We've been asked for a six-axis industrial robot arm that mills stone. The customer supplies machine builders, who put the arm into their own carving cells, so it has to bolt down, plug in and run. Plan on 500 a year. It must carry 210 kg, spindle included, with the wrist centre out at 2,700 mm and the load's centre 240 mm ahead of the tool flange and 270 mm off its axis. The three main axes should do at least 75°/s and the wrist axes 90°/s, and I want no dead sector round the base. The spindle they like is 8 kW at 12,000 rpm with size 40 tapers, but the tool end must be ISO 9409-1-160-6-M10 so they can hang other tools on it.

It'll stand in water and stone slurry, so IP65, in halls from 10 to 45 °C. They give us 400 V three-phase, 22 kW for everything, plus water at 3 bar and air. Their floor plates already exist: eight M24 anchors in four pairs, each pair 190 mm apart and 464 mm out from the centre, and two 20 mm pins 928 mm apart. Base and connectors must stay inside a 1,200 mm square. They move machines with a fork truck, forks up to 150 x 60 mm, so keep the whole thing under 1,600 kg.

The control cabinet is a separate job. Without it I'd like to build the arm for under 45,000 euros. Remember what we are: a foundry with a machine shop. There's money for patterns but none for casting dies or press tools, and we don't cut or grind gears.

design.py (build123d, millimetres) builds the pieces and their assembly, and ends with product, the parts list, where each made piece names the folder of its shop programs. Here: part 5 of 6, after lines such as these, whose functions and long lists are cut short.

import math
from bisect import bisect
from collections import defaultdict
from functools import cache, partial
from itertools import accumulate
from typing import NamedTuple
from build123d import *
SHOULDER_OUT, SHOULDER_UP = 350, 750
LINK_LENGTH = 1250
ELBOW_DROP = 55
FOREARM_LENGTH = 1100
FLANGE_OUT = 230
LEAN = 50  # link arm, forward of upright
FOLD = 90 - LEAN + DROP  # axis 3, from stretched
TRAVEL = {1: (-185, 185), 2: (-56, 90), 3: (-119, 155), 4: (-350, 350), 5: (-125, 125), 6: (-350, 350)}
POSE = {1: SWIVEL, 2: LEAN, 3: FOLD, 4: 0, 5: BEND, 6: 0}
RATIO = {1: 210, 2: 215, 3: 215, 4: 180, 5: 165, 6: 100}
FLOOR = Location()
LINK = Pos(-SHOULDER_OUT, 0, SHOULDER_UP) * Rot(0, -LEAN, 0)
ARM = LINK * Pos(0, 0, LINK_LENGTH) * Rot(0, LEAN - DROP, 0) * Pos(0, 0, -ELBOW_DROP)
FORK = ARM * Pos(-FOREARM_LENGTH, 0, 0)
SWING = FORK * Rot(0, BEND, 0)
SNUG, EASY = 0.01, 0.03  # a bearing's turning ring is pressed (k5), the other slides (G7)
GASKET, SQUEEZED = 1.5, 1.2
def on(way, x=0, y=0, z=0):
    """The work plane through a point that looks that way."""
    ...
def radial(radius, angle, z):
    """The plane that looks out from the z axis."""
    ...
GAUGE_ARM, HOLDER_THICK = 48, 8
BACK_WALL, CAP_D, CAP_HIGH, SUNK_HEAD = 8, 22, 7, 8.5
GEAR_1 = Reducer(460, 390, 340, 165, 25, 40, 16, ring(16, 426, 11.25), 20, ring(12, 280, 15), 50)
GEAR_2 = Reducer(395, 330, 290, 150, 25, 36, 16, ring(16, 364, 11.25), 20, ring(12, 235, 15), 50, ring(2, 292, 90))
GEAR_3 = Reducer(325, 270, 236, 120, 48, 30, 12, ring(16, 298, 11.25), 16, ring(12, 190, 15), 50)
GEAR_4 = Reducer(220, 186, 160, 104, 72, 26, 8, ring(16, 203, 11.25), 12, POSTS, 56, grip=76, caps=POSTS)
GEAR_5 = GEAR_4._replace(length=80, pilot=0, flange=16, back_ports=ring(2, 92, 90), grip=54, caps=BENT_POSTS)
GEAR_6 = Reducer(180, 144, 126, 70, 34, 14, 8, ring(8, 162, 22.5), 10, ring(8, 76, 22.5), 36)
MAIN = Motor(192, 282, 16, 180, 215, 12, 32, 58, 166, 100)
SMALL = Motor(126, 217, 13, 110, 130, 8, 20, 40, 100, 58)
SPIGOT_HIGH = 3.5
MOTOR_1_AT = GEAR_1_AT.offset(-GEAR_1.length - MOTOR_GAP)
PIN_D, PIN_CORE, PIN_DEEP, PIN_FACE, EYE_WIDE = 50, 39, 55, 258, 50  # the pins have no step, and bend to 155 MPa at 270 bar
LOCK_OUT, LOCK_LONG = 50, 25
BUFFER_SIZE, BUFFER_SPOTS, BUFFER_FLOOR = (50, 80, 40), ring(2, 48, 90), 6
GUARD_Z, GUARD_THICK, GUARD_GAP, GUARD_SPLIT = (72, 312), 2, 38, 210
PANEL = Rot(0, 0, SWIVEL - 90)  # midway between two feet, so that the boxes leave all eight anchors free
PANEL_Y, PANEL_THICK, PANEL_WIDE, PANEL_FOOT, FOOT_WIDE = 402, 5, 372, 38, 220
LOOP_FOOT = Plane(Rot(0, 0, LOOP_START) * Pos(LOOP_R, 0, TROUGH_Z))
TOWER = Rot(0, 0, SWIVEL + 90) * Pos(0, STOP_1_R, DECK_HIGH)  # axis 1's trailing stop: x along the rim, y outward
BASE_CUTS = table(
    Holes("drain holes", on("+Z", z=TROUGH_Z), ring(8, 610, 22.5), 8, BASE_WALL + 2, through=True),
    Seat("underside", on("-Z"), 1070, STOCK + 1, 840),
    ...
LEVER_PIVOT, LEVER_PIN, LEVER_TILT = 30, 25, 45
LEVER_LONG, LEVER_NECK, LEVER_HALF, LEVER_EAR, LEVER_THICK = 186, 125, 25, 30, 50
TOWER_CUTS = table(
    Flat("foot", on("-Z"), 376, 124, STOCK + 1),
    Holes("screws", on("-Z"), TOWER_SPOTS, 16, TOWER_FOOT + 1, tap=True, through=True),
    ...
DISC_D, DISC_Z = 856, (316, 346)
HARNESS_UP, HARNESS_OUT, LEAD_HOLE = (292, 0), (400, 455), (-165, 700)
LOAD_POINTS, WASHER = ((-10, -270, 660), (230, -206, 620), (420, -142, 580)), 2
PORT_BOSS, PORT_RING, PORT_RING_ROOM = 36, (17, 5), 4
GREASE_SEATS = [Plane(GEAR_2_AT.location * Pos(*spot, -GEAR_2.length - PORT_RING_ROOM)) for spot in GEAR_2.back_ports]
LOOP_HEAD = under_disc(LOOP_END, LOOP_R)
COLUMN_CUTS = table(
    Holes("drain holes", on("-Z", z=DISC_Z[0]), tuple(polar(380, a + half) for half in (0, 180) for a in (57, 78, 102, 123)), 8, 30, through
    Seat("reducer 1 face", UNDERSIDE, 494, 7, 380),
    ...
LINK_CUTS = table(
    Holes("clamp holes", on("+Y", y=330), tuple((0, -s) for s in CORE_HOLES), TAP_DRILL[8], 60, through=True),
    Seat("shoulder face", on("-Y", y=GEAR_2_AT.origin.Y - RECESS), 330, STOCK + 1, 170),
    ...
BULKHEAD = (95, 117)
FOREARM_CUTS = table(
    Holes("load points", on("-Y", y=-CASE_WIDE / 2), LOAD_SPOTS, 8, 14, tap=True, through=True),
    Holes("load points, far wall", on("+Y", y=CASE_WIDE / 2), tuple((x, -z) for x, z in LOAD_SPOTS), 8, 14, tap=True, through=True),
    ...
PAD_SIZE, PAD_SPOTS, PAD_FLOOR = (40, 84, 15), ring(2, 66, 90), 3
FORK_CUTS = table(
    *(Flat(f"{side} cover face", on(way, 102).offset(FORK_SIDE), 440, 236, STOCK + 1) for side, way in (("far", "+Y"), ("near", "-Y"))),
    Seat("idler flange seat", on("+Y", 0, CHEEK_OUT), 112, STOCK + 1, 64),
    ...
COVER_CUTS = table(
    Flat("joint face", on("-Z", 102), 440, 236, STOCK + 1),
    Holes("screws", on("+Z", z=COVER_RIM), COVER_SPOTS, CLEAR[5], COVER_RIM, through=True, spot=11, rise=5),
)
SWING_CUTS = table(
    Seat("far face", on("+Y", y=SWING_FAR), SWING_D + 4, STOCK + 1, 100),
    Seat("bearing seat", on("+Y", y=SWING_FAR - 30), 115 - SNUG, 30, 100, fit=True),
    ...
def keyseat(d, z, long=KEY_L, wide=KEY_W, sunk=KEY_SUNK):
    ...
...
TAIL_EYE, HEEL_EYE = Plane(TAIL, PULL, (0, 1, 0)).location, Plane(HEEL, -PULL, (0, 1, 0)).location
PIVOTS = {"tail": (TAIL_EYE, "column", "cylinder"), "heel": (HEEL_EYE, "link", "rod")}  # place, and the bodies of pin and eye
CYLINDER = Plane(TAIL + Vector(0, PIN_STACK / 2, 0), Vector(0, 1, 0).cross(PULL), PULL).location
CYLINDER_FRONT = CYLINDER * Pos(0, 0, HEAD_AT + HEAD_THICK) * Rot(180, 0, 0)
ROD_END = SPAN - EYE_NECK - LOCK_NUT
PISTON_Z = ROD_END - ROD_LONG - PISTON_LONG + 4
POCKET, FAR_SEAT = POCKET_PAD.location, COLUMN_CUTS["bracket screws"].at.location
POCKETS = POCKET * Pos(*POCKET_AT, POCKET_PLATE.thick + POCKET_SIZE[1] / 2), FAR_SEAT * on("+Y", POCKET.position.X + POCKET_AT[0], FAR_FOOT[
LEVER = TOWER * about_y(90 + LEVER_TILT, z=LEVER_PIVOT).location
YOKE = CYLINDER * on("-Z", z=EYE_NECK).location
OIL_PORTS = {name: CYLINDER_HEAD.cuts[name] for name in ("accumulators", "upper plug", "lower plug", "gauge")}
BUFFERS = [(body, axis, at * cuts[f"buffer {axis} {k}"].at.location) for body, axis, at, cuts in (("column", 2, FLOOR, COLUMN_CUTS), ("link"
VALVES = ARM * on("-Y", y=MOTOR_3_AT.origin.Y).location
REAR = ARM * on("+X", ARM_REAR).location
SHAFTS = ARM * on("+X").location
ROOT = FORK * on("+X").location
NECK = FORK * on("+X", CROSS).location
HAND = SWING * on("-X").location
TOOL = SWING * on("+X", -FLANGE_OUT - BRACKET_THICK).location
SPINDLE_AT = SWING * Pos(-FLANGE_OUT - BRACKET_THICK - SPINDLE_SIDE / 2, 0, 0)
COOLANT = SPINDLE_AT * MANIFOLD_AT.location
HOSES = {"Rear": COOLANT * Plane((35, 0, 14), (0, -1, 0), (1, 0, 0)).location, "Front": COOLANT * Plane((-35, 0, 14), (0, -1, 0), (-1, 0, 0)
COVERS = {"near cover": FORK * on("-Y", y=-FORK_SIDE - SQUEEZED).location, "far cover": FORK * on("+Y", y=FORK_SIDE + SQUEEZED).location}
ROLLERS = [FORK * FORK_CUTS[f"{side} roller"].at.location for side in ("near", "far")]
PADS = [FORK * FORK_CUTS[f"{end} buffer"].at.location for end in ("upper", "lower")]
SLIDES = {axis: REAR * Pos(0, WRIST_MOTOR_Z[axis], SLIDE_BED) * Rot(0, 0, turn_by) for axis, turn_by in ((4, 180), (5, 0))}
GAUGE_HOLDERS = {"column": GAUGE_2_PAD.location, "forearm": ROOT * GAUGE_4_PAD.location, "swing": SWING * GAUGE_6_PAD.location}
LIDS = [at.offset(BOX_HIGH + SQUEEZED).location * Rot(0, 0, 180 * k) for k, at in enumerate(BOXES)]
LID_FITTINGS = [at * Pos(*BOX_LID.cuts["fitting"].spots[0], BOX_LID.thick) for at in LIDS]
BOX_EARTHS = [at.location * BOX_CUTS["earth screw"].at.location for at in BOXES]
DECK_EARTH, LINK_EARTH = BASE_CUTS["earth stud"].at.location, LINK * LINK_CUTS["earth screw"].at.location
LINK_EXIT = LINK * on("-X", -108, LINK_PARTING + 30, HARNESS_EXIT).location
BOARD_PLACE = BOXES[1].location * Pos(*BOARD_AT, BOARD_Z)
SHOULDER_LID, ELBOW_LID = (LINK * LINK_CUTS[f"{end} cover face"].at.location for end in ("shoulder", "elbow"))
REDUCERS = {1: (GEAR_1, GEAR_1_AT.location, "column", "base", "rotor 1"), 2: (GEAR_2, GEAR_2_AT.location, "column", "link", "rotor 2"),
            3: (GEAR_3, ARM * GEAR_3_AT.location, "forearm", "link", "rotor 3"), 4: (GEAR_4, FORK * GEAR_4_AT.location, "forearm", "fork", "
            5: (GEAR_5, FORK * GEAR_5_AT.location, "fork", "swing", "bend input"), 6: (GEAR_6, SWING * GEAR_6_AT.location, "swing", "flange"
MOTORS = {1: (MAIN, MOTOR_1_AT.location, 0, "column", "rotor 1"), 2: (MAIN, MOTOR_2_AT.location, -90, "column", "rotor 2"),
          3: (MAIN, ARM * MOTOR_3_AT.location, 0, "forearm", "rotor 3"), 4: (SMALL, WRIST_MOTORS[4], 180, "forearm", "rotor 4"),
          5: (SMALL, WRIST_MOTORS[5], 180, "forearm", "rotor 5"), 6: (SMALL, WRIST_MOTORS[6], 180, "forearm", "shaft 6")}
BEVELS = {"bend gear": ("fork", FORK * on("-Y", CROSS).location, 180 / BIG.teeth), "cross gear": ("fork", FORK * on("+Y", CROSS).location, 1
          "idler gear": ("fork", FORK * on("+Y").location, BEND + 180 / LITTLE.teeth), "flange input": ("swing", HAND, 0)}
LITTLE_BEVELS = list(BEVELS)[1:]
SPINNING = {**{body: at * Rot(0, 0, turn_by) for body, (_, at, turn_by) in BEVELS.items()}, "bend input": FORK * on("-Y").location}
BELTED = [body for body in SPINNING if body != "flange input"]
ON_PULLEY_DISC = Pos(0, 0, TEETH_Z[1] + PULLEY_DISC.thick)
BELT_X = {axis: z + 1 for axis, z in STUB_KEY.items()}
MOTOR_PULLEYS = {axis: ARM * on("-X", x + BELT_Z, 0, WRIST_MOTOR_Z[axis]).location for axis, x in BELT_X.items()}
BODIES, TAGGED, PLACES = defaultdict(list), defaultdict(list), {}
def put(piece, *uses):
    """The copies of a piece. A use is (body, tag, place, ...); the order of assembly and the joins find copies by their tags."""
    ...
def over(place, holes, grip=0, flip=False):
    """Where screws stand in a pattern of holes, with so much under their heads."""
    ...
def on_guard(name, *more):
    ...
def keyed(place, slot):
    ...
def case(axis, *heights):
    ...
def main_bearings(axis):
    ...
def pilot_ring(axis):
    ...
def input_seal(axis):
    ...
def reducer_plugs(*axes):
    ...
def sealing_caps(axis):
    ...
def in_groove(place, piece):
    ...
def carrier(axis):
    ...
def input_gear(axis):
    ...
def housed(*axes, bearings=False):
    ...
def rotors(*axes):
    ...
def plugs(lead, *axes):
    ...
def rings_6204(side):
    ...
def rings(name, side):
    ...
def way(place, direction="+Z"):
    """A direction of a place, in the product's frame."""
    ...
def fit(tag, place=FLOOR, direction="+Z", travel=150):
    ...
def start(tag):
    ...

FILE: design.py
def drive(*tags, travel=75):
    """Screws and the like go in along their own axes; those that point one way make one step."""
    steps = defaultdict(list)
    for tag in tags:
        for name in TAGGED[tag]:
            steps[tag, tuple(way(PLACES[name]))].append(name)
    return [{"put": names, "from": list(direction), "travel": travel} for (_, direction), names in steps.items()]


def beside(tag, place, travel):
    """Screws round a tube come in from the side, and then along their axes."""
    for name in TAGGED[tag]:
        along, out = Vector(way(PLACES[name])), PLACES[name].position - place.position
        yield {"put": [name], "path": [list(along * travel), list((out - along * out.dot(along)) * 3)]}


def group(name, *steps):
    return {"group": name, "steps": list(steps)}


def meshed(body, gear):
    """A spiral gear turns as it slides into mesh."""
    at = BEVELS[body][1]
    return {**fit(f"{body} set", at), "at": list(at.position), "lead": round(math.pi * gear.radius * (1 + gear.toe) / SLANT / math.tan(SPIRAL))}


def welded(axis):
    return fit(f"tip {axis}", SHAFTS, "-Z"), fit(f"stub {axis}", SHAFTS)


def order():
    steps = [
        group("flange set", start("motor flange"), *drive("motor flange seal")),
        group("swivel", start("column"), *drive("column grommets", travel=65), fit("flange set", FLOOR, "-Z"), *drive("motor flange screws"), fit("reducer 1", FLOOR, "-Z"),
              *drive("case 1 screws", "plugs 1", "plugs 2", "buffers 2", "buffer 2 screws", "loop head", "loop head screws")),
        group("pocket", start("pocket plate"), fit("pocket tube", POCKET)),
        group("far pocket", start("pocket bracket"), fit("far tube", FAR_SEAT, "+Y")),
        group("guard set", start("guard"), *drive("rivet nuts", "inlets", "inlet nuts", travel=40)),
        group("trailing stop", start("stop housing"), *drive("buffers 1"), fit("stop lever"), fit("lever shims"), *drive("lever pin", travel=100)),
        start("base"), fit("panel"), fit("trailing stop"), *drive("panel screws", "box earth lug", "loop earth lug", "base earth screw", "stop screws", "loop foot", "loop foot screws"),
        fit("swivel", travel=300), *drive("carrier 1 screws"), fit("motor 1", travel=650), *drive("motor 1 screws", travel=300),
        *(fit(tag, radial(GUARD_R, guard_half(half)[0], 0).location, travel=450) for tag, half in (("guard set", "front"), ("rear guard", "rear"))), *drive("guard screws"),
        fit("hatch", radial(GUARD_R, HATCH_AT, 0).location), *drive("hatch screws"),
        *drive("grease seals"), fit("reducer 2", FLOOR, "+Y", 300), *drive("case 2 screws"), fit("motor 2", FLOOR, "-Y", 300), *drive("motor 2 screws", travel=300),
        fit("link", FLOOR, "+Y"), *drive("carrier 2 screws", "link earth lug", "link earth screw", "link holder", "link holder screw", travel=220),
        *drive("buffers 3", "buffer 3 screws"),
        group("coupling", start("elbow coupling"), *drive("coupling key")),
        group("arm", start("forearm"), fit("reducer 3", ARM, "+Y"), *drive("case 3 screws"), fit("coupling", ARM, "-Y", 260), fit("motor 3", ARM, "-Y"),
              *drive("motor 3 screws", travel=300), *drive("plugs 3", "blanking screws", travel=20)),
        fit("arm", ARM, "-Y"), *drive("carrier 3 screws", travel=180),
    ]
    for body, (_, at, _) in BEVELS.items():
        steps += [group(f"{body} spindle", start(f"{body} shaft"), *drive(f"{body} gear key", travel=20), fit(body, at), fit(f"{body} shim", at)),
                  group(f"{body} set", start(f"{body} cartridge"), *(fit(f"{body} {part}", at, "-Z") for part in ("bearing 1", "spacer", "bearing 0", "circlip", "O-ring", "spindle")),
                        fit(f"{body} track", at), fit(f"{body} seal", at), *drive(f"{body} key", travel=20))]
    steps += [
        group("small pinion", start("flange pinion"), fit("pinion cap", NECK, "-Z"), *(fit(tag, NECK) for tag in ("flange pinion shim", "pinion bearing 0", "pinion spacer", "pinion bearing 1"))),
        group("large pinion", start("bend pinion"), fit("bend pinion shim", NECK), fit("flange pinion seal", NECK, "-Z")),
        group("neck set", start("neck cartridge"), *(fit(tag, NECK, "-Z") for tag in ("neck bearing 1", "neck spacer", "neck bearing 0", "neck circlip", "large pinion", "small pinion")),
              *drive("bend pinion seal", "neck O-ring")),
        group("hand", start("swing"), *drive("swing bearing", "swing seal"), fit("flange input set", HAND), *drive("flange input screws"),
              fit("reducer 6", HAND), *drive("case 6 screws"), fit("tool flange", HAND), *drive("carrier 6 screws", "tool dowel", "plugs 6", "swing plugs", "swing dowel")),
        group("bend input set", start("bend input"), *drive("bend input key")),
        group("wrist", start("root"), fit("reducer 4", ROOT, "-Z"), *drive("case 4 screws", "plugs 4", "carrier 4 seal")),
        group("bend drive", start("reducer 5"), *drive("plugs 5", "carrier 5 seal")),
        group("fork set", start("fork"), *drive("wrist buffers", "pad screws", "neck dowel", "fork plugs", travel=30), fit("neck set", NECK), meshed("bend gear", BIG),
              meshed("cross gear", LITTLE), fit("hand", HAND, travel=250), meshed("idler gear", LITTLE), *drive("bend gear screws", "cross gear screws", "idler gear screws"),
              fit("bend drive", FORK, "-Y"), *drive("case 5 screws", "carrier 5 screws", "caps 5", travel=110), fit("bend input set", FORK, "-Y"), *drive("wrist pulleys"),
              fit("near belt", FORK, "-Y"), fit("far belt", FORK, "+Y"), *drive("rollers", "roller screws", "pulley discs", "pulley screws", "cover gaskets", *COVERS, "cover screws"),
              fit("wrist", ROOT), *drive("carrier 4 screws", "caps 4", travel=300)),
        fit("fork set", ROOT, "-Z"), *beside("root screws", SHAFTS, 45),
        group("long 4", start("tube 4"), *welded(4), fit("bulkhead bearing", SHAFTS), *drive("keys 4"), fit("pulley 4", SHAFTS), *drive("tube screw 4")),
        group("long 5", start("tube 5"), *welded(5), fit("stub 4 bearing", SHAFTS, "-Z", 960), *drive("keys 5"), fit("pulley 5", SHAFTS), *drive("tube screw 5")),
        group("long 6", start("tube 6"), *welded(6), fit("stub 5 bearing", SHAFTS, "-Z", 1020)),
        *(fit(f"long {axis}", SHAFTS, travel=1050) for axis in LONG),
        {"put": TAGGED["motor belts"], "in_place": "threaded"}, *drive("plate dowels"), fit("motor plate", REAR), *drive("plate screws"),
        *(group(f"drive {axis}", start(f"slide {axis}"), fit(f"motor {axis}", REAR), *drive(f"motor {axis} screws", travel=230), fit(f"motor {axis} pulley", REAR, "-Z"),
                *drive(f"set screw {axis}")) for axis in SLIDES),
        fit("drive 4", REAR), fit("drive 5", REAR), *drive("slide screws", travel=230), fit("motor 6", REAR), *drive("motor 6 screws", travel=230),
        group("ram", start("piston"), fit("rod end seal", CYLINDER), fit("rod", CYLINDER), *drive("piston screw"), fit("piston seal", CYLINDER, "-Z"),
              {"put": TAGGED["guide bands"], "in_place": "wound"}),
        group("gland", start("head"), fit("rod guide", CYLINDER, "-Z"), fit("head seal", CYLINDER, "-Z"), fit("scraper", CYLINDER), *drive("port seals", "gallery plugs", "pressure gauge")),
        *(group(f"{end} end", start(f"{end} eye"), fit(f"{end} bearing", at), fit(f"{end} circlip", at)) for end, (at, _, _) in PIVOTS.items()),
        group("counterbalance", start("cap"), *drive("yoke", "yoke screws", "bottle sleeves", "cap breather"), fit("tail end", CYLINDER, "-Z"), *drive("cap screw"), fit("barrel", CYLINDER),
              fit("ram", CYLINDER, travel=300), *drive("tie rods"), fit("gland", CYLINDER, travel=300), *drive("tie rod nuts", "bottle seals"), *drive("accumulators", travel=420),
              *drive("eye stud", "eye nut"), fit("heel end", CYLINDER)),
        *drive("link covers", "link cover screws", "link grommets", "pivot pins"), *drive("pin locks", travel=40), *drive("inner spacers"),
        fit("counterbalance", FLOOR, "+Y"), *drive("outer spacers", "pin caps", "pin cap screws"),
        *drive("boxes"), *drive("box screws", "box grommets", "earth lugs", "box earth screws", "board", "board screws", travel=110),
        *(group(f"lid set {k}", start(f"lid {k}"), *drive(f"lid fitting {k}", f"lid nut {k}")) for k in (0, 1)),
        *drive("lid gaskets"), *(fit(f"lid set {k}", at) for k, at in enumerate(LIDS)), *drive("lid screws", "sockets", "socket screws"),
        *drive("conduit holders", "conduit screws", travel=30), fit("pocket", POCKET), fit("far pocket", FAR_SEAT, "+Y"), *drive("pocket screws", travel=45),
        *drive("gauge holders", "gauge dowels", "gauge holder screws", "gauges", "load point washers", "load point screws", "inspection cap", travel=40),
        group("rail set", start("rail"), *drive("hose holder", "holder screws", "holder nuts", "rail holders", "rail holder screws", "rail holder nuts", travel=30)),
        *drive("posts"), fit("rail set", ARM), *drive("rail screws", travel=160), *drive("valve plate", "valve plate screws", "services", "service screws"),
        fit("bracket", HAND), *drive("tool screws"), fit("spindle", HAND), *drive("spindle screws", travel=45), fit("tool holder", SPINDLE_AT, "-Z"), fit("cutter", SPINDLE_AT, "-Z"),
        group("cooling", start("manifold"), *(fit(f"{side} hose", at, travel=30) for side, at in HOSES.items()), *drive("feed union")),
        fit("cooling", COOLANT), *drive("manifold screws", "spindle fittings"), *drive("plugs", travel=20),
        *({"put": [name], "path": [[0, 0, -12], [0, 2.2 * PLACES[name].position.Y, 0], [0, 0, 450]]} for name in TAGGED["niche plugs"]),
    ]
    return steps


def joins():
    def one(tag, k=0):
        return TAGGED[tag][k]

    pressed = [
        *((one(tag), one(holder)) for tag, holder in (
            ("bulkhead bearing", "stub 4"), ("stub 4 bearing", "stub 5"), ("stub 5 bearing", "stub 6"), ("swing seal", "swing"), ("bend pinion seal", "neck cartridge"),
            ("flange pinion seal", "bend pinion"), ("pinion cap", "flange pinion"), ("piston seal", "piston"), ("rod guide", "head"), ("scraper", "head"), ("tool dowel", "tool flange"),
            ("neck dowel", "fork"), ("swing dowel", "swing"), ("lever pin", "stop housing"))),
        (one("swing bearing", 1), one("swing")),
        *zip(TAGGED["pivot pins"], (one("column"), one("link"))), *((one(f"{end} bearing", 1), one(f"{end} eye")) for end in PIVOTS),
        (one("cutter"), one("tool holder")),  # shrunk in hot
        *((name, one(holder)) for tag, holder in (("plate dowels", "forearm"), ("column grommets", "column"), ("caps 4", "reducer 4"), ("caps 5", "reducer 5"), ("bottle sleeves", "yoke"))
          for name in TAGGED[tag]),
        ("Link grommet-1", one("link")),
    ]
    for k in (0, 1):
        pressed += [(one(f"neck bearing {k}"), one("bend pinion")), (one(f"pinion bearing {k}"), one("flange pinion")), *((one(f"{body} bearing {k}"), one(f"{body} shaft")) for body in BEVELS)]
    pressed += [(one(f"{body} {part}"), one(f"{body} {holder}")) for body in BEVELS for part, holder in (("seal", "cartridge"), ("track", "shaft"))]
    for k, pad_on in enumerate(("column", "root", "swing")):
        pressed += [(name, holder) for name in TAGGED["gauge dowels"][2 * k: 2 * k + 2] for holder in (one(pad_on), one("gauge holders", k))]
    retained = [(one(f"pinion bearing {k}", 1), one("bend pinion")) for k in (0, 1)]
    return [*([*pair, "press"] for pair in pressed),
            *([*pair, "glue"] for pair in retained),  # anaerobic retaining compound
            *([one(f"{body} circlip"), one(f"{body} cartridge"), "snap"] for body in (*BEVELS, "neck")),
            *([one(f"{end} circlip"), one(f"{end} eye"), "snap"] for end in PIVOTS),
            *([one(f"tube {axis}"), one(f"{end} {axis}"), "weld"] for axis in LONG for end in ("tip", "stub")),
            *([name, one("guard"), "crimp"] for name in TAGGED["rivet nuts"]),
            [one("pocket tube"), one("pocket plate"), "weld"], [one("far tube"), one("pocket bracket"), "weld"]]


def hinge(name, parent, child, place, direction, **more):
    return {"name": name, "type": "hinge", "on": parent, "moves": child, "at": list(place.position), "axis": way(place, direction), **more}


def main_axis(axis, *where):
    return hinge(f"A{axis}", *where, range=[end - POSE[axis] for end in TRAVEL[axis]])


def tool_at(out=0, across=0, up=0):
    """The joints' values that shift the cutter from where it stands, and keep it plumb."""
    wrist, lead = FORK.position, FORK.position.X - SPINDLE_AT.position.X
    forward = lead - wrist.X + out
    x, z = math.hypot(forward, across) - lead - SHOULDER_OUT, wrist.Z + up - SHOULDER_UP
    span, fore = math.hypot(x, z), math.hypot(FOREARM_LENGTH, ELBOW_DROP)
    corner = lambda a, b, c: math.degrees(math.acos((a * a + b * b - c * c) / (2 * a * b)))
    lean = math.degrees(math.atan2(x, z)) - corner(LINK_LENGTH, span, fore)
    fold = 180 - corner(LINK_LENGTH, fore, span) - math.degrees(math.atan2(ELBOW_DROP, FOREARM_LENGTH))
    turns = math.degrees(math.atan2(across, forward)), lean - LEAN, fold - FOLD, 0, lean - LEAN + fold - FOLD, 0
    return {f"A{axis}": round(angle, 2) for axis, angle in enumerate(turns, 1)}


if __name__ == "__main__":
    assembly = Compound(children=[
        *put("Base", ("base", "base", FLOOR)),  # Base
        *put("Cable guard", ("base", "guard", FLOOR)),  # Cable guard
        *put("Rear guard", ("base", "rear guard", FLOOR)),  # Rear guard
        *put("Stop housing", ("base", "stop housing", TOWER)),  # Stop housing
        *put("Stop lever", ("stop lever", "stop lever", LEVER * Pos(0, 0, -LEVER_THICK / 2))),  # Stop lever
        *put("Lever pin", ("base", "lever pin", *over(TOWER, TOWER_CUTS["pin"], -TOWER_CUTS["pin"].depth))),  # Lever pin
        *put("Shim 25", ("base", "lever shims", *(LEVER * Rot(turn_by, 0, 0) * Pos(0, 0, -LEVER_THICK / 2 - 0.2) for turn_by in (0, 180)))),  # Shim 25
        *put("Crash buffer", ("base", "buffers 1", *over(TOWER, TOWER_CUTS["buffers"]))),  # Crash buffer
        *put("Loop holder", ("base", "loop foot", LOOP_FOOT.location), ("column", "loop head", LOOP_HEAD.location)),  # Loop holder
        *put("Guard hatch", ("base", "hatch", FLOOR)),  # Guard hatch
        *put("Rivet nut", ("base", "rivet nuts", *on_guard("rivet nut"))),  # Rivet nut
        *put("Bulkhead union", ("base", "inlets", *on_guard("inlet"))),  # Bulkhead union
        *put("Thin nut M16", ("base", "inlet nuts", *on_guard("inlet", -GUARD_THICK - 0.2, True))),  # Thin nut M16
        *put("Connector panel", ("base", "panel", PANEL)),  # Connector panel
        *put("Junction box", ("base", "boxes", *(at.location for at in BOXES))),  # Junction box
        *put("Box lid", *(("base", f"lid {k}", at) for k, at in enumerate(LIDS))),  # Box lid
        *put("Lid gasket", ("base", "lid gaskets", *(at * Pos(0, 0, -SQUEEZED) for at in LIDS))),  # Lid gasket
        *put("Breather", ("base", "lid fitting 0", LID_FITTINGS[0])),  # Breather
        *put("Probe socket", ("base", "lid fitting 1", LID_FITTINGS[1])),  # Probe socket
        *put("Thin nut M12", *(("base", f"lid nut {k}", *over(at, BOX_LID.cuts["fitting"], -BOX_LID.thick, True)) for k, at in enumerate(LIDS))),  # Thin nut M12
        *put("Box grommet", ("base", "box grommets", *(at.location * Pos(*BOX_HOLE, -PANEL_THICK) for at in BOXES))),  # Box grommet
        *put("Earth lug", ("base", "earth lugs", *BOX_EARTHS)),  # Earth lug
        *put("Earth lug M8", ("base", "box earth lug", DECK_EARTH), ("base", "loop earth lug", DECK_EARTH * Pos(0, 0, LUG_THICK)), ("link", "link earth lug", LINK_EARTH)),  # Earth lug M8
        *put("Resolver board", ("base", "board", BOARD_PLACE)),  # Resolver board
        *put("Power socket", ("base", "sockets", LIDS[0] * Pos(*SOCKET_AT, BOX_LID.thick))),  # Power socket
        *put("Data socket", ("base", "sockets", LIDS[1] * Pos(*SOCKET_AT, BOX_LID.thick))),  # Data socket
        *put("Column", ("column", "column", FLOOR)),  # Column
        *put("Floor grommet", ("column", "column grommets", on("-Z", *HARNESS_UP, DISC_Z[1] + 2.5).location)),  # Floor grommet
        *put("Motor lead grommet", ("column", "column grommets", on("-X", -119, *LEAD_HOLE).location)),  # Motor lead grommet
        *put("Column grommet", ("column", "column grommets", on("-Y", HARNESS_OUT[0], -147.3, HARNESS_OUT[1]).location)),  # Column grommet
        *put("Motor flange", ("column", "motor flange", MOTOR_1_AT.location)),  # Motor flange
        *put("Motor flange seal", ("column", "motor flange seal", in_groove(MOTOR_1_AT.location, MOTOR_FLANGE))),  # Motor flange seal
        *put("Grease port seal", ("column", "grease seals", *(at.offset(PORT_RING_ROOM / 2).location for at in GREASE_SEATS))),  # Grease port seal
        *put("Pocket plate", ("column", "pocket plate", POCKET)),  # Pocket plate
        *put("Pocket bracket", ("column", "pocket bracket", FAR_SEAT)),  # Pocket bracket
        *put("Fork pocket", ("column", "pocket tube", POCKETS[0]), ("column", "far tube", POCKETS[1])),  # Fork pocket
        *put("Conduit holder", ("column", "conduit holders", *(at.location for at in HOLDERS)), ("forearm", "rail holders", *RAIL_HOLDERS)),  # Conduit holder
        *put("Link arm", ("link", "link", LINK)),  # Link arm
        *put("Link holder", ("link", "link holder", *over(LINK, LINK_CUTS["conduit holder"]))),  # Link holder
        *put("Shoulder cover", ("link", "link covers", SHOULDER_LID)),  # Shoulder cover
        *put("Elbow cover", ("link", "link covers", ELBOW_LID)),  # Elbow cover
        *put("Harness grommet", ("link", "link grommets", SHOULDER_LID)),  # Harness grommet
        *put("Link grommet", ("link", "link grommets", LINK_EXIT)),  # Link grommet
        *put("Buffer", *((body, f"buffers {axis}", at) for body, axis, at in BUFFERS)),  # Buffer
        *put("Pivot pin", ("column", "pivot pins", TAIL_EYE), ("link", "pivot pins", HEEL_EYE)),  # Pivot pin
        *put("Pivot spacer", *((body, f"{side} spacers", at * Pos(0, 0, z)) for at, body, _ in PIVOTS.values() for side, z in (("inner", 0), ("outer", PIN_STACK - PIN_SPACER)))),  # Pivot spacer
        *put("Pin cap", *((body, "pin caps", at * Pos(0, 0, PIN_STACK)) for at, body, _ in PIVOTS.values())),  # Pin cap
        *put("Pin lock screw", *((body, "pin locks", *over(at, cuts["pin lock"], (PIN_D - EASY) / 2 + LOCK_LONG - LOCK_OUT))
                                 for body, at, cuts in (("column", FLOOR, COLUMN_CUTS), ("link", LINK, LINK_CUTS)))),  # Pin lock screw
        *put("Cylinder eye", *((body, f"{end} eye", at * Pos(0, 0, EYE_GAP)) for end, (at, _, body) in PIVOTS.items())),  # Cylinder eye
        *put("Eye bearing inner", *((body, f"{end} bearing", at * Pos(0, 0, PIN_STACK / 2)) for end, (at, body, _) in PIVOTS.items())),  # Eye bearing inner
        *put("Eye bearing outer", *((body, f"{end} bearing", at * Pos(0, 0, PIN_STACK / 2)) for end, (at, _, body) in PIVOTS.items())),  # Eye bearing outer
        *put("Circlip 75", *((body, f"{end} circlip", at * on("-Z", z=(PIN_STACK + RACE_WIDE) / 2).location) for end, (at, _, body) in PIVOTS.items())),  # Circlip 75
        *put("Cylinder breather", ("cylinder", "cap breather", *over(CYLINDER * Pos(0, 0, EYE_NECK), CAP.cuts["breather"]))),  # Cylinder breather
        *put("Cylinder cap", ("cylinder", "cap", CYLINDER * Pos(0, 0, EYE_NECK))),  # Cylinder cap
        *put("Cylinder barrel", ("cylinder", "barrel", CYLINDER)),  # Cylinder barrel
        *put("Cylinder head", ("cylinder", "head", CYLINDER_FRONT)),  # Cylinder head
        *put("Rod guide", ("cylinder", "rod guide", CYLINDER_FRONT)),  # Rod guide
        *put("Head seal", ("cylinder", "head seal", CYLINDER_FRONT * CYLINDER_HEAD.cuts["O-ring groove"].at.offset(1.5).location)),  # Head seal
        *put("Rod scraper", ("cylinder", "scraper", CYLINDER_FRONT * CYLINDER_HEAD.cuts["scraper seat"].at.location)),  # Rod scraper
        *put("Bottle yoke", ("cylinder", "yoke", YOKE)),  # Bottle yoke
        *put("Bottle sleeve", ("cylinder", "bottle sleeves", *over(YOKE, BOTTLE_YOKE.cuts["bottles"], -BOTTLE_YOKE.thick))),  # Bottle sleeve
        *put("Bonded seal M20", ("cylinder", "bottle seals", *over(CYLINDER_FRONT, OIL_PORTS["accumulators"]))),  # Bonded seal M20
        *put("Bonded seal M12", *(("cylinder", "port seals", *over(CYLINDER_FRONT, hole)) for hole in OIL_PORTS.values() if hole.d == 12)),  # Bonded seal M12
        *put("Tie rod", ("cylinder", "tie rods", *over(CYLINDER_FRONT, CYLINDER_HEAD.cuts["tie rods"], -HEAD_THICK - 15, True))),  # Tie rod
        *put("Tie rod nut", ("cylinder", "tie rod nuts", *over(CYLINDER_FRONT, CYLINDER_HEAD.cuts["tie rods"], -HEAD_THICK, True))),  # Tie rod nut
        *put("Accumulator", ("cylinder", "accumulators", *over(CYLINDER_FRONT, OIL_PORTS["accumulators"], BONDED))),  # Accumulator
        *put("Gallery plug", ("cylinder", "gallery plugs", *over(CYLINDER_FRONT, OIL_PORTS["upper plug"], BONDED))),  # Gallery plug
        *put("Fill coupling", ("cylinder", "gallery plugs", *over(CYLINDER_FRONT, OIL_PORTS["lower plug"], BONDED))),  # Fill coupling
        *put("Pressure gauge", ("cylinder", "pressure gauge", *over(CYLINDER_FRONT, OIL_PORTS["gauge"], BONDED))),  # Pressure gauge
        *put("Piston", ("rod", "piston", CYLINDER * Pos(0, 0, PISTON_Z))),  # Piston
        *put("Piston seal", ("rod", "piston seal", CYLINDER * Pos(0, 0, PISTON_Z + SEAL_GROOVE[1]))),  # Piston seal
        *put("Guide band", ("rod", "guide bands", *(CYLINDER * Pos(0, 0, PISTON_Z + z) for _, z, _ in BAND_GROOVES))),  # Guide band
        *put("Rod end seal", ("rod", "rod end seal", CYLINDER * PISTON.cuts[0].at.offset(PISTON_Z + 1.5).location)),  # Rod end seal
        *put("Piston rod", ("rod", "rod", CYLINDER * Pos(0, 0, ROD_END - ROD_LONG))),  # Piston rod
        *put("Eye stud", ("rod", "eye stud", CYLINDER * Pos(0, 0, SPAN - EYE_NECK + 26))),  # Eye stud
        *put("Eye lock nut", ("rod", "eye nut", CYLINDER * Pos(0, 0, ROD_END))),  # Eye lock nut
        *put("Forearm", ("forearm", "forearm", ARM)),  # Forearm
        *put("Motor plate", ("forearm", "motor plate", REAR)),  # Motor plate
        *put("Motor slide", *(("forearm", f"slide {axis}", at) for axis, at in SLIDES.items())),  # Motor slide
        *put("Dowel", ("forearm", "plate dowels", *over(ARM, FOREARM_CUTS["plate dowels"], -14)), ("fork", "neck dowel", *over(FORK, FORK_CUTS["reducer 4 dowel"], -14)),
             ("swing", "swing dowel", *over(SWING, SWING_CUTS["reducer 5 dowel"], -14))),  # Dowel
        *put("Front post", ("forearm", "posts", *over(ARM, FOREARM_CUTS["rail foot 0"]))),  # Front post
        *put("Rear post", ("forearm", "posts", *over(ARM, FOREARM_CUTS["rail foot 1"]))),  # Rear post
        *put("Hose rail", ("forearm", "rail", ARM)),  # Hose rail
        *put("Hose holder", ("forearm", "hose holder", ARM * Pos(HOLDER_X, 0, RAIL_Z))),  # Hose holder
        *put("Valve plate", ("forearm", "valve plate", VALVES)),  # Valve plate
        *put("Valve block", ("forearm", "services", VALVES * Pos(*VALVE_AT, VALVE_PLATE.thick))),  # Valve block
        *put("Terminal box", ("forearm", "services", VALVES * Pos(*TERMINAL_AT, VALVE_PLATE.thick))),  # Terminal box
        *put("Hose clamp", ("forearm", "services", VALVES * Pos(VALVE_AT[0], CLAMP_AT, VALVE_PLATE.thick))),  # Hose clamp
        *put("Elbow coupling", ("rotor 3", "elbow coupling", MOTORS[3][1] * Rot(180, 0, 0))),  # Elbow coupling
        *put("Key 10", ("rotor 3", "coupling key", keyed(MOTORS[3][1] * Rot(180, 0, 0), ELBOW_COUPLING.cuts[0]))),  # Key 10
        *put("Outer shaft", ("shaft 4", "tube 4", SHAFTS)),  # Outer shaft
        *put("Middle shaft", ("shaft 5", "tube 5", SHAFTS)),  # Middle shaft
        *put("Inner shaft", ("shaft 6", "tube 6", SHAFTS)),  # Inner shaft
        *put("Outer stub", ("shaft 4", "stub 4", SHAFTS)),  # Outer stub
        *put("Middle stub", ("shaft 5", "stub 5", SHAFTS)),  # Middle stub
        *put("Inner stub", ("shaft 6", "stub 6", SHAFTS)),  # Inner stub
        *put("Outer tip", ("shaft 4", "tip 4", SHAFTS)),  # Outer tip
        *put("Middle tip", ("shaft 5", "tip 5", SHAFTS)),  # Middle tip
        *put("Inner tip", ("shaft 6", "tip 6", SHAFTS)),  # Inner tip
        *put("Tube pulley", *((f"shaft {axis}", f"pulley {axis}", SHAFTS * Pos(0, 0, x - BELT_Z)) for axis, x in BELT_X.items())),  # Tube pulley
        *put("Long pulley", ("rotor 4", "motor 4 pulley", MOTOR_PULLEYS[4])),  # Long pulley
        *put("Pulley", ("rotor 5", "motor 5 pulley", MOTOR_PULLEYS[5])),  # Pulley
        *put("Wrist pulley", *((body, "wrist pulleys", SPINNING[body]) for body in BELTED)),  # Wrist pulley
        *put("Set screw", *((f"rotor {axis}", f"set screw {axis}", *over(MOTOR_PULLEYS[axis], hole, 7 - hole.depth)) for axis, hole in zip((5, 4), SET_SCREWS)),
             *((f"shaft {axis}", f"tube screw {axis}", *over(SHAFTS * Pos(0, 0, x - BELT_Z), TUBE_SET_SCREW, 7 - TUBE_SET_SCREW.depth)) for axis, x in BELT_X.items())),  # Set screw
        *put("Motor belt", *(("forearm", "motor belts", ARM * Plane((x, 0, 0), (0, 0, WRIST_MOTOR_Z[axis]), (1, 0, 0)).location) for axis, x in BELT_X.items())),  # Motor belt
        *put("Wrist root", ("forearm", "root", ROOT)),  # Wrist root
        *put("Inspection cap", ("forearm", "inspection cap", ROOT * ROOT_CAP.location)),  # Inspection cap
        *put("Wrist fork", ("fork", "fork", FORK)),  # Wrist fork
        *put("Wrist cover", *(("fork", tag, at) for tag, at in COVERS.items())),  # Wrist cover
        *put("Cover gasket", ("fork", "cover gaskets", *(at * Pos(0, 0, -SQUEEZED) for at in COVERS.values()))),  # Cover gasket
        *put("Tension roller", ("fork", "rollers", *ROLLERS)),  # Tension roller
        *put("Wrist buffer", ("fork", "wrist buffers", *PADS)),  # Wrist buffer
        *put("Neck cartridge", ("fork", "neck cartridge", NECK)),  # Neck cartridge
        *put("Neck cartridge seal", ("fork", "neck O-ring", in_groove(NECK, NECK_CARTRIDGE))),  # Neck cartridge seal
        *put("Circlip 72", ("fork", "neck circlip", NECK * Pos(0, 0, NECK_BEARINGS_AT[0]))),  # Circlip 72
        *put("Bend pinion seal", ("fork", "bend pinion seal", NECK)),  # Bend pinion seal
        *put("Flange pinion seal", ("shaft 5", "flange pinion seal", NECK)),  # Flange pinion seal
        *put("Pinion cap", ("shaft 6", "pinion cap", NECK * on("-Z", z=28).location)),  # Pinion cap
        *put("Shim 50", ("shaft 5", "bend pinion shim", NECK * Pos(0, 0, NECK_BEARINGS_AT[0]))),  # Shim 50
        *put("Shim 30", ("shaft 6", "flange pinion shim", NECK * Pos(0, 0, PINION_BEARINGS_AT[0]))),  # Shim 30
        *put("Neck spacer", ("shaft 5", "neck spacer", NECK)),  # Neck spacer
        *put("Pinion spacer", ("shaft 6", "pinion spacer", NECK)),  # Pinion spacer
        *put("Bend pinion", ("shaft 5", "bend pinion", NECK)),  # Bend pinion
        *put("Flange pinion", ("shaft 6", "flange pinion", NECK)),  # Flange pinion
        *put("Bend gear", ("bend gear", "bend gear", SPINNING["bend gear"])),  # Bend gear
        *put("Flange gear", *((body, body, SPINNING[body]) for body in LITTLE_BEVELS[:2])),  # Flange gear
        *put("Flange input gear", ("flange input", "flange input", SPINNING["flange input"])),  # Flange input gear
        *put("Bevel shaft", *((body, f"{body} shaft", SPINNING[body]) for body in BEVELS)),  # Bevel shaft
        *put("Shim 20", *((body, f"{body} shim", SPINNING[body] * Pos(0, 0, BEARINGS_AT[0])) for body in BEVELS)),  # Shim 20
        *put("Circlip 47", *((holder, f"{body} circlip", at * Pos(0, 0, BEARINGS_AT[0])) for body, (holder, at, _) in BEVELS.items())),  # Circlip 47
        *put("Big cartridge", ("fork", "bend gear cartridge", BEVELS["bend gear"][1])),  # Big cartridge
        *put("Small cartridge", *((BEVELS[body][0], f"{body} cartridge", BEVELS[body][1]) for body in LITTLE_BEVELS)),  # Small cartridge
        *put("Big cartridge seal", ("fork", "bend gear O-ring", in_groove(BEVELS["bend gear"][1], BIG_CARTRIDGE))),  # Big cartridge seal
        *put("Small cartridge seal", *((BEVELS[body][0], f"{body} O-ring", in_groove(BEVELS[body][1], SMALL_CARTRIDGE)) for body in LITTLE_BEVELS)),  # Small cartridge seal
        *put("Bearing spacer", *((body, f"{body} spacer", SPINNING[body]) for body in BEVELS)),  # Bearing spacer
        *put("Seal track", *((body, f"{body} track", SPINNING[body]) for body in BEVELS)),  # Seal track
        *put("Shaft seal", *((holder, f"{body} seal", at) for body, (holder, at, _) in BEVELS.items())),  # Shaft seal
        *put("Bend input shaft", ("bend input", "bend input", SPINNING["bend input"])),  # Bend input shaft
        *put("Wrist belt", ("fork", "near belt", FORK * on("-Y", y=-BELT_Z).location), ("fork", "far belt", FORK * on("-Y", y=BELT_Z).location)),  # Wrist belt
        *put("Pulley disc", *((body, "pulley discs", SPINNING[body] * Pos(0, 0, TEETH_Z[1])) for body in BELTED)),  # Pulley disc

        *put("Key 6", *((body, f"{body} key", keyed(at, keyseat(JOURNAL, PULLEY_KEY))) for body, at in SPINNING.items()),
             ("bend input", "bend input key", keyed(SPINNING["bend input"], BEND_INPUT.cuts[0])),
             *((body, f"{body} gear key", keyed(SPINNING[body], BEVEL_SHAFT.cuts[0])) for body in BEVELS),
             *((f"shaft {axis}", f"keys {axis}", keyed(SHAFTS, keyseat(50, z))) for axis, z in STUB_KEY.items())),  # Key 6
        *put("Bearing 6204 inner", *rings_6204("inner")),  # Bearing 6204 inner
        *put("Bearing 6204 outer", *rings_6204("outer")),  # Bearing 6204 outer
        *put("Bearing 6806 inner", *rings("6806", "inner")),  # Bearing 6806 inner
        *put("Bearing 6806 outer", *rings("6806", "outer")),  # Bearing 6806 outer
        *put("Bearing 6910 inner", *rings("6910", "inner")),  # Bearing 6910 inner
        *put("Bearing 6910 outer", *rings("6910", "outer")),  # Bearing 6910 outer
        *put("Bearing 6015 inner", *rings("6015", "inner")),  # Bearing 6015 inner
        *put("Bearing 6015 outer", *rings("6015", "outer")),  # Bearing 6015 outer
        *put("Swing housing", ("swing", "swing", SWING)),  # Swing housing
        *put("Swing seal", ("swing", "swing seal", SWING * on("+Y").location)),  # Swing seal
        *put("Lubricant plug M16", *reducer_plugs(1, 3), ("column", "plugs 2", *over(FLOOR, COLUMN_CUTS["grease ports"])),
             *((body, f"{body} plugs", *over(at, cuts[name])) for body, at, cuts in (("fork", FORK, FORK_CUTS), ("swing", SWING, SWING_CUTS)) for name in ("oil filler", "oil drain"))),  # Lubricant plug M16
        *put("Lubricant plug M8", *reducer_plugs(4, 5, 6)),  # Lubricant plug M8
        *put("Sealing cap", sealing_caps(4), sealing_caps(5)),  # Sealing cap
        *put("Carrier seal", *((REDUCERS[axis][3], f"carrier {axis} seal", REDUCERS[axis][1] * Pos(0, 0, -0.5)) for axis in (4, 5))),  # Carrier seal
        *put("Gauge holder", *((body, "gauge holders", at) for body, at in GAUGE_HOLDERS.items())),  # Gauge holder
        *put("Gauge dowel", *((body, "gauge dowels", *over(at, GAUGE_HOLDER.cuts["dowels"], -2 * HOLDER_THICK)) for body, at in GAUGE_HOLDERS.items())),  # Gauge dowel
        *put("Zero gauge", *((body, "gauges", *over(at, GAUGE_HOLDER.cuts["gauge"])) for body, at in GAUGE_HOLDERS.items()), ("fork", "gauges", *over(FORK, FORK_CUTS["gauge"]))),  # Zero gauge
        *put("Long zero gauge", ("column", "gauges", *over(FLOOR, COLUMN_CUTS["gauge"])), ("link", "gauges", *over(LINK, LINK_CUTS["gauge"]))),  # Long zero gauge
        *put("Tool flange", ("flange", "tool flange", HAND)),  # Tool flange
        *put("Tool dowel", ("flange", "tool dowel", *over(HAND, TOOL_FLANGE.cuts[2], -10))),  # Tool dowel
        *put("Spindle bracket", ("flange", "bracket", TOOL)),  # Spindle bracket
        *put("Spindle housing", ("flange", "spindle", SPINDLE_AT)),  # Spindle housing
        *put("Spindle shaft", ("cutter", "spindle", SPINDLE_AT)),  # Spindle shaft
        *put("Tool holder", ("cutter", "tool holder", SPINDLE_AT)),  # Tool holder
        *put("Stone cutter", ("cutter", "cutter", SPINDLE_AT)),  # Stone cutter
        *put("Coolant manifold", ("flange", "manifold", COOLANT)),  # Coolant manifold
        *put("Rear coolant hose", ("flange", "Rear hose", HOSES["Rear"])),  # Rear coolant hose
        *put("Front coolant hose", ("flange", "Front hose", HOSES["Front"])),  # Front coolant hose
        *put("Nozzle", *(("flange", f"{side} hose", at * hose_joints(side)[1] * Rot(0, 0, 90 * k)) for k, (side, at) in enumerate(HOSES.items()))),  # Nozzle
        *put("Coolant cock", ("flange", "spindle fittings", *over(SPINDLE_AT, SPINDLE_HOLES[2]))),  # Coolant cock
        *put("Hose union", ("flange", "feed union", *over(COOLANT, MANIFOLD.cuts["feed port"])), ("flange", "spindle fittings", *over(SPINDLE_AT, SPINDLE_HOLES[3]))),  # Hose union
        *put("Reducer 1 case", case(1)),  # Reducer 1 case
        *put("Reducer 1 carrier", carrier(1)),  # Reducer 1 carrier
        *put("Reducer 1 input", input_gear(1)),  # Reducer 1 input
        *put("Reducer 1 main bearing", main_bearings(1)),  # Reducer 1 main bearing
        *put("Reducer 1 lip seal", case(1)),  # Reducer 1 lip seal
        *put("Reducer 1 O-ring", pilot_ring(1)),  # Reducer 1 O-ring
        *put("Reducer 2 case", case(2)),  # Reducer 2 case
        *put("Reducer 2 carrier", carrier(2)),  # Reducer 2 carrier
        *put("Reducer 2 input", input_gear(2)),  # Reducer 2 input
        *put("Reducer 2 main bearing", main_bearings(2)),  # Reducer 2 main bearing
        *put("Reducer 2 lip seal", case(2)),  # Reducer 2 lip seal
        *put("Reducer 2 O-ring", pilot_ring(2)),  # Reducer 2 O-ring
        *put("Reducer 3 case", case(3)),  # Reducer 3 case
        *put("Reducer 3 carrier", carrier(3)),  # Reducer 3 carrier
        *put("Reducer 3 input", input_gear(3)),  # Reducer 3 input
        *put("Reducer 3 main bearing", main_bearings(3)),  # Reducer 3 main bearing
        *put("Reducer 3 lip seal", case(3)),  # Reducer 3 lip seal
        *put("Reducer 3 O-ring", pilot_ring(3)),  # Reducer 3 O-ring
        *put("Reducer 3 input seal", input_seal(3)),  # Reducer 3 input seal
        *put("Reducer 4 case", case(4)),  # Reducer 4 case
        *put("Reducer 4 carrier", carrier(4)),  # Reducer 4 carrier
        *put("Reducer 4 input", input_gear(4)),  # Reducer 4 input
        *put("Reducer 4 main bearing", main_bearings(4)),  # Reducer 4 main bearing
        *put("Reducer 4 lip seal", case(4)),  # Reducer 4 lip seal
        *put("Reducer 4 O-ring", pilot_ring(4)),  # Reducer 4 O-ring
        *put("Reducer 4 input seal", input_seal(4), ("fork", "reducer 4", REDUCERS[4][1] * on("-Z", z=-8).location)),  # Reducer 4 input seal
        *put("Reducer 5 case", case(5)),  # Reducer 5 case
        *put("Reducer 5 carrier", carrier(5)),  # Reducer 5 carrier
        *put("Reducer 5 input", input_gear(5)),  # Reducer 5 input
        *put("Reducer 5 main bearing", main_bearings(5)),  # Reducer 5 main bearing
        *put("Reducer 5 lip seal", case(5)),  # Reducer 5 lip seal
        *put("Reducer 5 input seal", input_seal(5)),  # Reducer 5 input seal
        *put("Reducer 6 case", case(6)),  # Reducer 6 case
        *put("Reducer 6 carrier", carrier(6)),  # Reducer 6 carrier
        *put("Reducer 6 input", input_gear(6)),  # Reducer 6 input
        *put("Reducer 6 main bearing", main_bearings(6)),  # Reducer 6 main bearing
        *put("Reducer 6 lip seal", case(6)),  # Reducer 6 lip seal
        *put("Reducer 6 O-ring", pilot_ring(6)),  # Reducer 6 O-ring
        *put("Main motor housing", *housed(1, 3)),  # Main motor housing
        *put("Lift motor housing", *housed(2)),  # Lift motor housing
        *put("Main motor stator", *housed(1, 3)),  # Main motor stator
        *put("Lift motor stator", *housed(2)),  # Lift motor stator
        *put("Main motor brake", *housed(1, 3)),  # Main motor brake
        *put("Lift motor brake", *housed(2)),  # Lift motor brake
        *put("Main motor resolver", *housed(1, 3)),  # Main motor resolver
        *put("Lift motor resolver", *housed(2)),  # Lift motor resolver
        *put("Main motor bearing", *housed(1, 3, bearings=True)),  # Main motor bearing
        *put("Lift motor bearing", *housed(2, bearings=True)),  # Lift motor bearing
        *put("Main motor rotor", *rotors(1, 3)),  # Main motor rotor
        *put("Lift motor rotor", *rotors(2)),  # Lift motor rotor
        *put("Main motor O-ring", *((body, tag, at * Pos(0, 0, SPIGOT_HIGH)) for body, tag, at in housed(1, 3))),  # Main motor O-ring
        *put("Lift motor O-ring", *((body, tag, at * Pos(0, 0, SPIGOT_HIGH)) for body, tag, at in housed(2))),  # Lift motor O-ring
        *put("Wrist motor housing", *housed(4, 5, 6)),  # Wrist motor housing
        *put("Wrist motor stator", *housed(4, 5, 6)),  # Wrist motor stator
        *put("Wrist motor brake", *housed(4, 5, 6)),  # Wrist motor brake
        *put("Wrist motor resolver", *housed(4, 5, 6)),  # Wrist motor resolver
        *put("Wrist motor bearing", *housed(4, 5, 6, bearings=True)),  # Wrist motor bearing
        *put("Wrist motor rotor", *rotors(4, 5, 6)),  # Wrist motor rotor
        *put("Main power plug", *plugs(1, 1, 2, 3)),  # Main power plug
        *put("Power plug", *plugs(1, 4, 5, 6), ("flange", "plugs", *over(SPINDLE_AT, SPINDLE_HOLES[4]))),  # Power plug
        *put("Signal plug", *plugs(-1, *MOTORS)),  # Signal plug
        *put("Screw M20x60", ("base", "carrier 1 screws", *over(FLOOR, BASE_CUTS["carrier screws"])), ("link", "carrier 2 screws", *over(LINK, LINK_CUTS["reducer 2 screws"]))),  # Screw M20x60
        *put("Screw M20x50", ("rod", "piston screw", CYLINDER * Pos(0, 0, PISTON_Z + 21) * Rot(180, 0, 0))),  # Screw M20x50
        *put("Screw M20x40", ("cylinder", "cap screw", *over(CYLINDER * Pos(0, 0, EYE_NECK), CAP.cuts["eye screw"]))),  # Screw M20x40
        *put("Screw M16x65", ("column", "case 1 screws", *over(FLOOR, COLUMN_CUTS["reducer 1 screws"], GEAR_1.flange))),  # Screw M16x65
        *put("Screw M16x60", ("column", "case 2 screws", *over(FLOOR, COLUMN_CUTS["reducer 2 screws"], GEAR_2.flange))),  # Screw M16x60
        *put("Screw M16x55", ("link", "carrier 3 screws", *over(LINK, LINK_CUTS["reducer 3 screws"]))),  # Screw M16x55
        *put("Screw M16x40", ("base", "stop screws", *over(FLOOR, BASE_CUTS["stop screws"]))),  # Screw M16x40
        *put("Pocket bolt", ("column", "pocket screws", *over(FLOOR, COLUMN_CUTS["fork pocket screws"], POCKET_PLATE.thick), *over(FLOOR, COLUMN_CUTS["bracket screws"], FAR_THICK))),  # Pocket bolt
        *put("Screw M12x100", ("fork", "carrier 4 screws", *over(FORK, FORK_CUTS["reducer 4 screws"], GEAR_4.grip))),  # Screw M12x100
        *put("Screw M12x70", ("swing", "carrier 5 screws", *over(SWING, SWING_CUTS["reducer 5 screws"], GEAR_5.grip))),  # Screw M12x70
        *put("Screw M12x55", ("forearm", "case 3 screws", *over(ARM, FOREARM_CUTS["reducer 3 screws"], GEAR_3.flange))),  # Screw M12x55
        *put("Screw M12x35", ("column", "motor 1 screws", *over(MOTOR_1_AT.location, MOTOR_FLANGE.cuts[0], MAIN.flange)),
             ("column", "motor 2 screws", *over(FLOOR, COLUMN_CUTS["motor 2 screws"], MAIN.flange)),
             ("forearm", "motor 3 screws", *over(ARM, FOREARM_CUTS["motor 3 screws"], MAIN.flange)),
             *((body, "pin cap screws", at * Pos(0, 0, PIN_STACK + PIN_CAP.thick)) for at, body, _ in PIVOTS.values())),  # Screw M12x35
        *put("Screw M10x150", ("forearm", "rail screws", over(ARM, RAIL_HOLES[0])[0])),  # Screw M10x150
        *put("Screw M10x40", ("forearm", "rail screws", over(ARM, RAIL_HOLES[0])[1]), ("flange", "spindle screws", *over(TOOL, BRACKET.cuts["spindle screws"]))),  # Screw M10x40
        *put("Screw M10x35", ("forearm", "root screws", *over(ARM, FOREARM_CUTS["wrist screws"], ROOT_RIM))),  # Screw M10x35
        *put("Screw M10x30", ("column", "motor flange screws", *over(MOTOR_1_AT.location, MOTOR_FLANGE.cuts[1]))),  # Screw M10x30
        *put("Screw M10x25", ("flange", "carrier 6 screws", *over(HAND, TOOL_FLANGE.cuts[0])), ("flange", "tool screws", *over(TOOL, BRACKET.cuts["tool screws"]))),  # Screw M10x25
        *put("Washer M10", ("column", "load point washers", *(on("-Y", *at).location for at in LOAD_POINTS))),  # Washer M10
        *put("Screw M10x16", ("column", "load point screws", *(on("-Y", *at).offset(WASHER).location for at in LOAD_POINTS))),  # Screw M10x16
        *put("Screw M8x40", ("fork", "roller screws", *(at * Pos(0, 0, ROLLER_SEAT) for at in ROLLERS)), ("forearm", "case 4 screws", *over(ROOT, WRIST_ROOT.cuts[0], GEAR_4.flange - SUNK_HEAD))),  # Screw M8x40
        *put("Screw M8x30", ("forearm", "motor 6 screws", *over(REAR, MOTOR_PLATE.cuts["motor screws"], SMALL.flange))),  # Screw M8x30
        *put("Screw M8x25", ("fork", "case 5 screws", *over(FORK, FORK_CUTS["reducer 5 screws"], GEAR_5.flange - SUNK_HEAD)), ("link", "link holder screw", *over(LINK, LINK_CUTS["conduit holder"], 12)),
             ("swing", "case 6 screws", *over(SWING, SWING_CUTS["reducer 6 screws"], GEAR_6.flange)),
             ("column", "conduit screws", *(at.offset(12).location for at in HOLDERS)), ("forearm", "rail holder screws", *over(ARM, RAIL_HOLES[2], 12))),  # Screw M8x25
        *put("Lock nut M8", ("forearm", "rail holder nuts", *over(ARM, RAIL_HOLES[2], -RAIL_THICK, True))),  # Lock nut M8
        *put("Screw M8x20", ("forearm", "plate screws", *over(REAR, MOTOR_PLATE.cuts["screws"])), ("forearm", "slide screws", *over(REAR, MOTOR_PLATE.cuts["slide screws"], SLIDE_THICK)),
             *(("forearm", f"motor {axis} screws", *over(at, MOTOR_SLIDE.cuts["tap_motor"], SMALL.flange)) for axis, at in SLIDES.items()),
             *((body, f"buffer {axis} screws", *(at * Pos(*spot, BUFFER_FLOOR) for spot in BUFFER_SPOTS)) for body, axis, at in BUFFERS),
             ("base", "panel screws", *over(FLOOR, BASE_CUTS["panel screws"], PANEL_THICK)),
             ("base", "base earth screw", DECK_EARTH * Pos(0, 0, 2 * LUG_THICK)), ("link", "link earth screw", LINK_EARTH * Pos(0, 0, LUG_THICK)),
             ("forearm", "valve plate screws", *over(VALVES, VALVE_PLATE.cuts["screws"]))),  # Screw M8x20
        *put("Screw M6x40", ("flange", "manifold screws", *over(COOLANT, MANIFOLD.cuts["screws"]))),  # Screw M6x40
        *put("Screw M6x20", *((holder, f"{body} screws", *over(at, (SMALL_CARTRIDGE if body in LITTLE_BEVELS else BIG_CARTRIDGE).cuts[0])) for body, (holder, at, _) in BEVELS.items()),
             ("forearm", "holder screws", *over(ARM, RAIL_HOLES[1], 6))),  # Screw M6x20
        *put("Lock nut M6", ("forearm", "holder nuts", *over(ARM, RAIL_HOLES[1], -RAIL_THICK, True))),  # Lock nut M6
        *put("Screw M6x16", ("link", "link cover screws", *over(SHOULDER_LID, SHOULDER_COVER.cuts["screws"]), *over(ELBOW_LID, ELBOW_COVER.cuts["screws"])),
             ("cylinder", "yoke screws", *over(YOKE, BOTTLE_YOKE.cuts["screws"]))),  # Screw M6x16
        *put("Screw M5x50", ("base", "loop foot screws", *over(FLOOR, BASE_CUTS["loop holder"], LOOP_GRIP)),
             ("column", "loop head screws", *over(FLOOR, COLUMN_CUTS["loop holder"], LOOP_GRIP))),  # Screw M5x50
        *put("Screw M5x16", *(("fork", "cover screws", *over(at, COVER_CUTS["screws"])) for at in COVERS.values()), *(("base", "lid screws", *over(at, BOX_LID.cuts["screws"])) for at in LIDS),
             *((body, "gauge holder screws", *over(at, GAUGE_HOLDER.cuts["screw"])) for body, at in GAUGE_HOLDERS.items())),  # Screw M5x16
        *put("Screw M5x12", *(("base", "box screws", *over(at.location, BOX_CUTS["panel screws"])) for at in BOXES),
             *(("forearm", "service screws", *over(VALVES, holes, 6)) for holes in VALVE_PLATE.cuts.values() if holes.tap)),  # Screw M5x12
        *put("Screw M5x10", *(("base", "socket screws", *over(at, BOX_LID.cuts["tap_socket"], 5)) for at in LIDS)),  # Screw M5x10
        *put("Screw M5x6", ("base", "box earth screws", *(at * Pos(0, 0, 1) for at in BOX_EARTHS))),  # Screw M5x6
        *put("Screw M3x8", ("base", "board screws", *over(BOARD_PLACE, BOARD.cuts["screws"]))),  # Screw M3x8
        *put("Button screw M8x70", ("bend input", "pulley screws", SPINNING["bend input"] * ON_PULLEY_DISC)),  # Button screw M8x70
        *put("Button screw M8x16", *((body, "pulley screws", SPINNING[body] * ON_PULLEY_DISC) for body in BELTED if body in BEVELS),
             *(("forearm", "blanking screws", *over(ARM, FOREARM_CUTS[name])) for name in ("load points", "load points, far wall"))),  # Button screw M8x16
        *put("Button screw M6x12", ("base", "guard screws", *on_guard("deck screw")), ("fork", "pad screws", *(at * Pos(*spot, PAD_FLOOR) for at in PADS for spot in PAD_SPOTS))),  # Button screw M6x12
        *put("Button screw M4x10", *(("base", "hatch screws", *over(FLOOR, holes)) for holes in HATCH_HOLES)),  # Button screw M4x10
    ])

    product = {
        "name": "Six-axis heavy robot with stone milling spindle",
        "yearly": 500,
        "tolerances": {"together": [[pad_on, "Gauge holder"] for pad_on in ("Column", "Wrist root", "Swing housing")]},

        "pieces": PIECES,
        "bodies": dict(BODIES),
        "stands": False,
        "mounted": ["Base-1"],  # by the foundation's eight M24 bolts and two pins
        "joins": joins(),
        "joints": [
            main_axis(1, "base", "column", REDUCERS[1][1], "+Z"),
            main_axis(2, "column", "link", REDUCERS[2][1], "-Z"),
            main_axis(3, "link", "forearm", REDUCERS[3][1], "-Z"),
            main_axis(4, "forearm", "fork", REDUCERS[4][1], "+Z"),
            main_axis(5, "fork", "swing", FORK, "+Y"),
            main_axis(6, "swing", "flange", REDUCERS[6][1], "+Z"),
            hinge("stop lever", "base", "stop lever", LEVER, "-Z", range=[0, 2 * LEVER_TILT]),
            hinge("spindle", "flange", "cutter", SPINDLE_AT, "-Z"),
            *(hinge(rotor, body, rotor, at, "+Z") for _, at, _, body, rotor in MOTORS.values() if rotor != "shaft 6"),
            hinge("shaft 4", "forearm", "shaft 4", SHAFTS * Pos(0, 0, BULKHEAD[1]), "-Z"),
            hinge("shaft 5", "fork", "shaft 5", NECK * Pos(0, 0, NECK_BEARINGS_AT[0]), "-Z"),
            hinge("shaft 6", "fork", "shaft 6", NECK * Pos(0, 0, NECK_BEARINGS_AT[0]), "-Z"),
            hinge("bend input", "fork", "bend input", SPINNING["bend input"] * Pos(0, 0, LIP[0]), "+Z"),
            # The idler runs in the fork; its angle is counted from the swing housing, whose gear it meshes with
            *(hinge(body, "swing" if body == "idler gear" else holder, body, at * Pos(0, 0, BEARINGS_AT[1]), "+Z") for body, (holder, at, _) in BEVELS.items()),
            # Cylinder and rod only follow axis 2, and use less than these ranges; the cylinder has no stop of its own
            hinge("cylinder", "column", "cylinder", CYLINDER, "+Y", range=[-27, 3]),
            {"name": "rod", "type": "slide", "on": "cylinder", "moves": "rod", "at": list(CYLINDER_FRONT.position), "axis": list(PULL),
             "range": [BARREL_Z[0] - PISTON_Z, BARREL_Z[1] - PISTON_Z - PISTON_LONG]},
        ],
        "stops": [{"joint": "stop lever", "at": end, "between": ["Stop lever-1", name]} for end, name in zip((0, 2 * LEVER_TILT), TAGGED["buffers 1"])],
        "followers": [{"joint": "stop lever", "between": ["Stop lever-1", "Column-1"], "pushed": True}],
        "loops": [{"between": ["rod", "link"], "at": list(HEEL + Vector(0, PIN_STACK / 2, 0)), "axis": [0, 1, 0]}],
        # Axis 4 also turns the drives of axes 5 and 6, and axis 5 that of axis 6, which the controller makes up for; each follows its own axis here
        "couples": [
            {"follows": "rotor 1", "drive": "A1", "ratio": -RATIO[1], "between": ["Reducer 1 input-1", "Reducer 1 carrier-1"], "unit": True},
            {"follows": "rotor 2", "drive": "A2", "ratio": -RATIO[2], "between": ["Reducer 2 input-1", "Reducer 2 carrier-1"], "unit": True},
            {"follows": "rotor 3", "drive": "A3", "ratio": RATIO[3], "between": ["Reducer 3 input-1", "Reducer 3 carrier-1"], "unit": True},
            {"follows": "shaft 4", "drive": "A4", "ratio": RATIO[4], "between": ["Reducer 4 input-1", "Reducer 4 carrier-1"], "unit": True},
            {"follows": "rotor 4", "drive": "shaft 4", "between": ["Long pulley-1", "Tube pulley-1"], "belt": "Motor belt-1"},
            {"follows": "bend input", "drive": "A5", "ratio": -RATIO[5], "between": ["Reducer 5 input-1", "Reducer 5 carrier-1"], "unit": True},
            {"follows": "bend gear", "drive": "bend input", "between": ["Wrist pulley-1", "Wrist pulley-4"], "belt": "Wrist belt-1"},
            {"follows": "shaft 5", "drive": "bend gear", "ratio": 1, "between": ["Bend pinion-1", "Bend gear-1"]},
            {"follows": "rotor 5", "drive": "shaft 5", "between": ["Pulley-1", "Tube pulley-2"], "belt": "Motor belt-2"},
            {"follows": "flange input", "drive": "A6", "ratio": RATIO[6], "between": ["Reducer 6 input-1", "Reducer 6 carrier-1"], "unit": True},
            {"follows": "idler gear", "drive": "flange input", "ratio": -1, "between": ["Flange gear-2", "Flange input gear-1"]},
            {"follows": "cross gear", "drive": "idler gear", "between": ["Wrist pulley-2", "Wrist pulley-3"], "belt": "Wrist belt-2"},
            {"follows": "shaft 6", "drive": "cross gear", "ratio": 1, "between": ["Flange pinion-1", "Flange gear-1"]},
        ],
        # Rated: the motor's standstill torque x ratio x 0.85, or the reducer's rating if that is less. Peak: the reducer's limit.
        # Axis 2 is asked for 12,300 N m at full reach; the counterbalance takes 8,000 of them, and leaves its drive 4,300.
        "drives": [
            {"joint": "A1", "by": ["Main motor stator-1", "Main motor rotor-1"], "rated": 6400, "peak": 16000, "speed": 86, "brake": True},
            {"joint": "A2", "by": ["Lift motor stator-1", "Lift motor rotor-1"], "rated": 6500, "peak": 17500, "speed": 84, "brake": True},
            {"joint": "A3", "by": ["Main motor stator-2", "Main motor rotor-2"], "rated": 4900, "peak": 12000, "speed": 84, "brake": True},
            {"joint": "A4", "by": ["Wrist motor stator-1", "Wrist motor rotor-1"], "rated": 1250, "peak": 2500, "speed": 100, "brake": True},
            {"joint": "A5", "by": ["Wrist motor stator-2", "Wrist motor rotor-2"], "rated": 1250, "peak": 2500, "speed": 110, "brake": True, "with": "A4"},
            {"joint": "A6", "by": ["Wrist motor stator-3", "Wrist motor rotor-3"], "rated": 650, "peak": 1400, "speed": 184, "brake": True, "with": "A4"},
            {"joint": "spindle", "by": ["Spindle housing-1", "Spindle shaft-1"], "rated": 6.4, "peak": 9, "speed": 72000},
        ],
        # The 210 kg are rated 240 beyond the flange and 270 off its axis. They include the spindle, but come on top of it here
        "tools": [{"on": "Tool flange-1", "at": list((SWING * Pos(-FLANGE_OUT - 240, 0, -270)).position), "payload_kg": 210}],
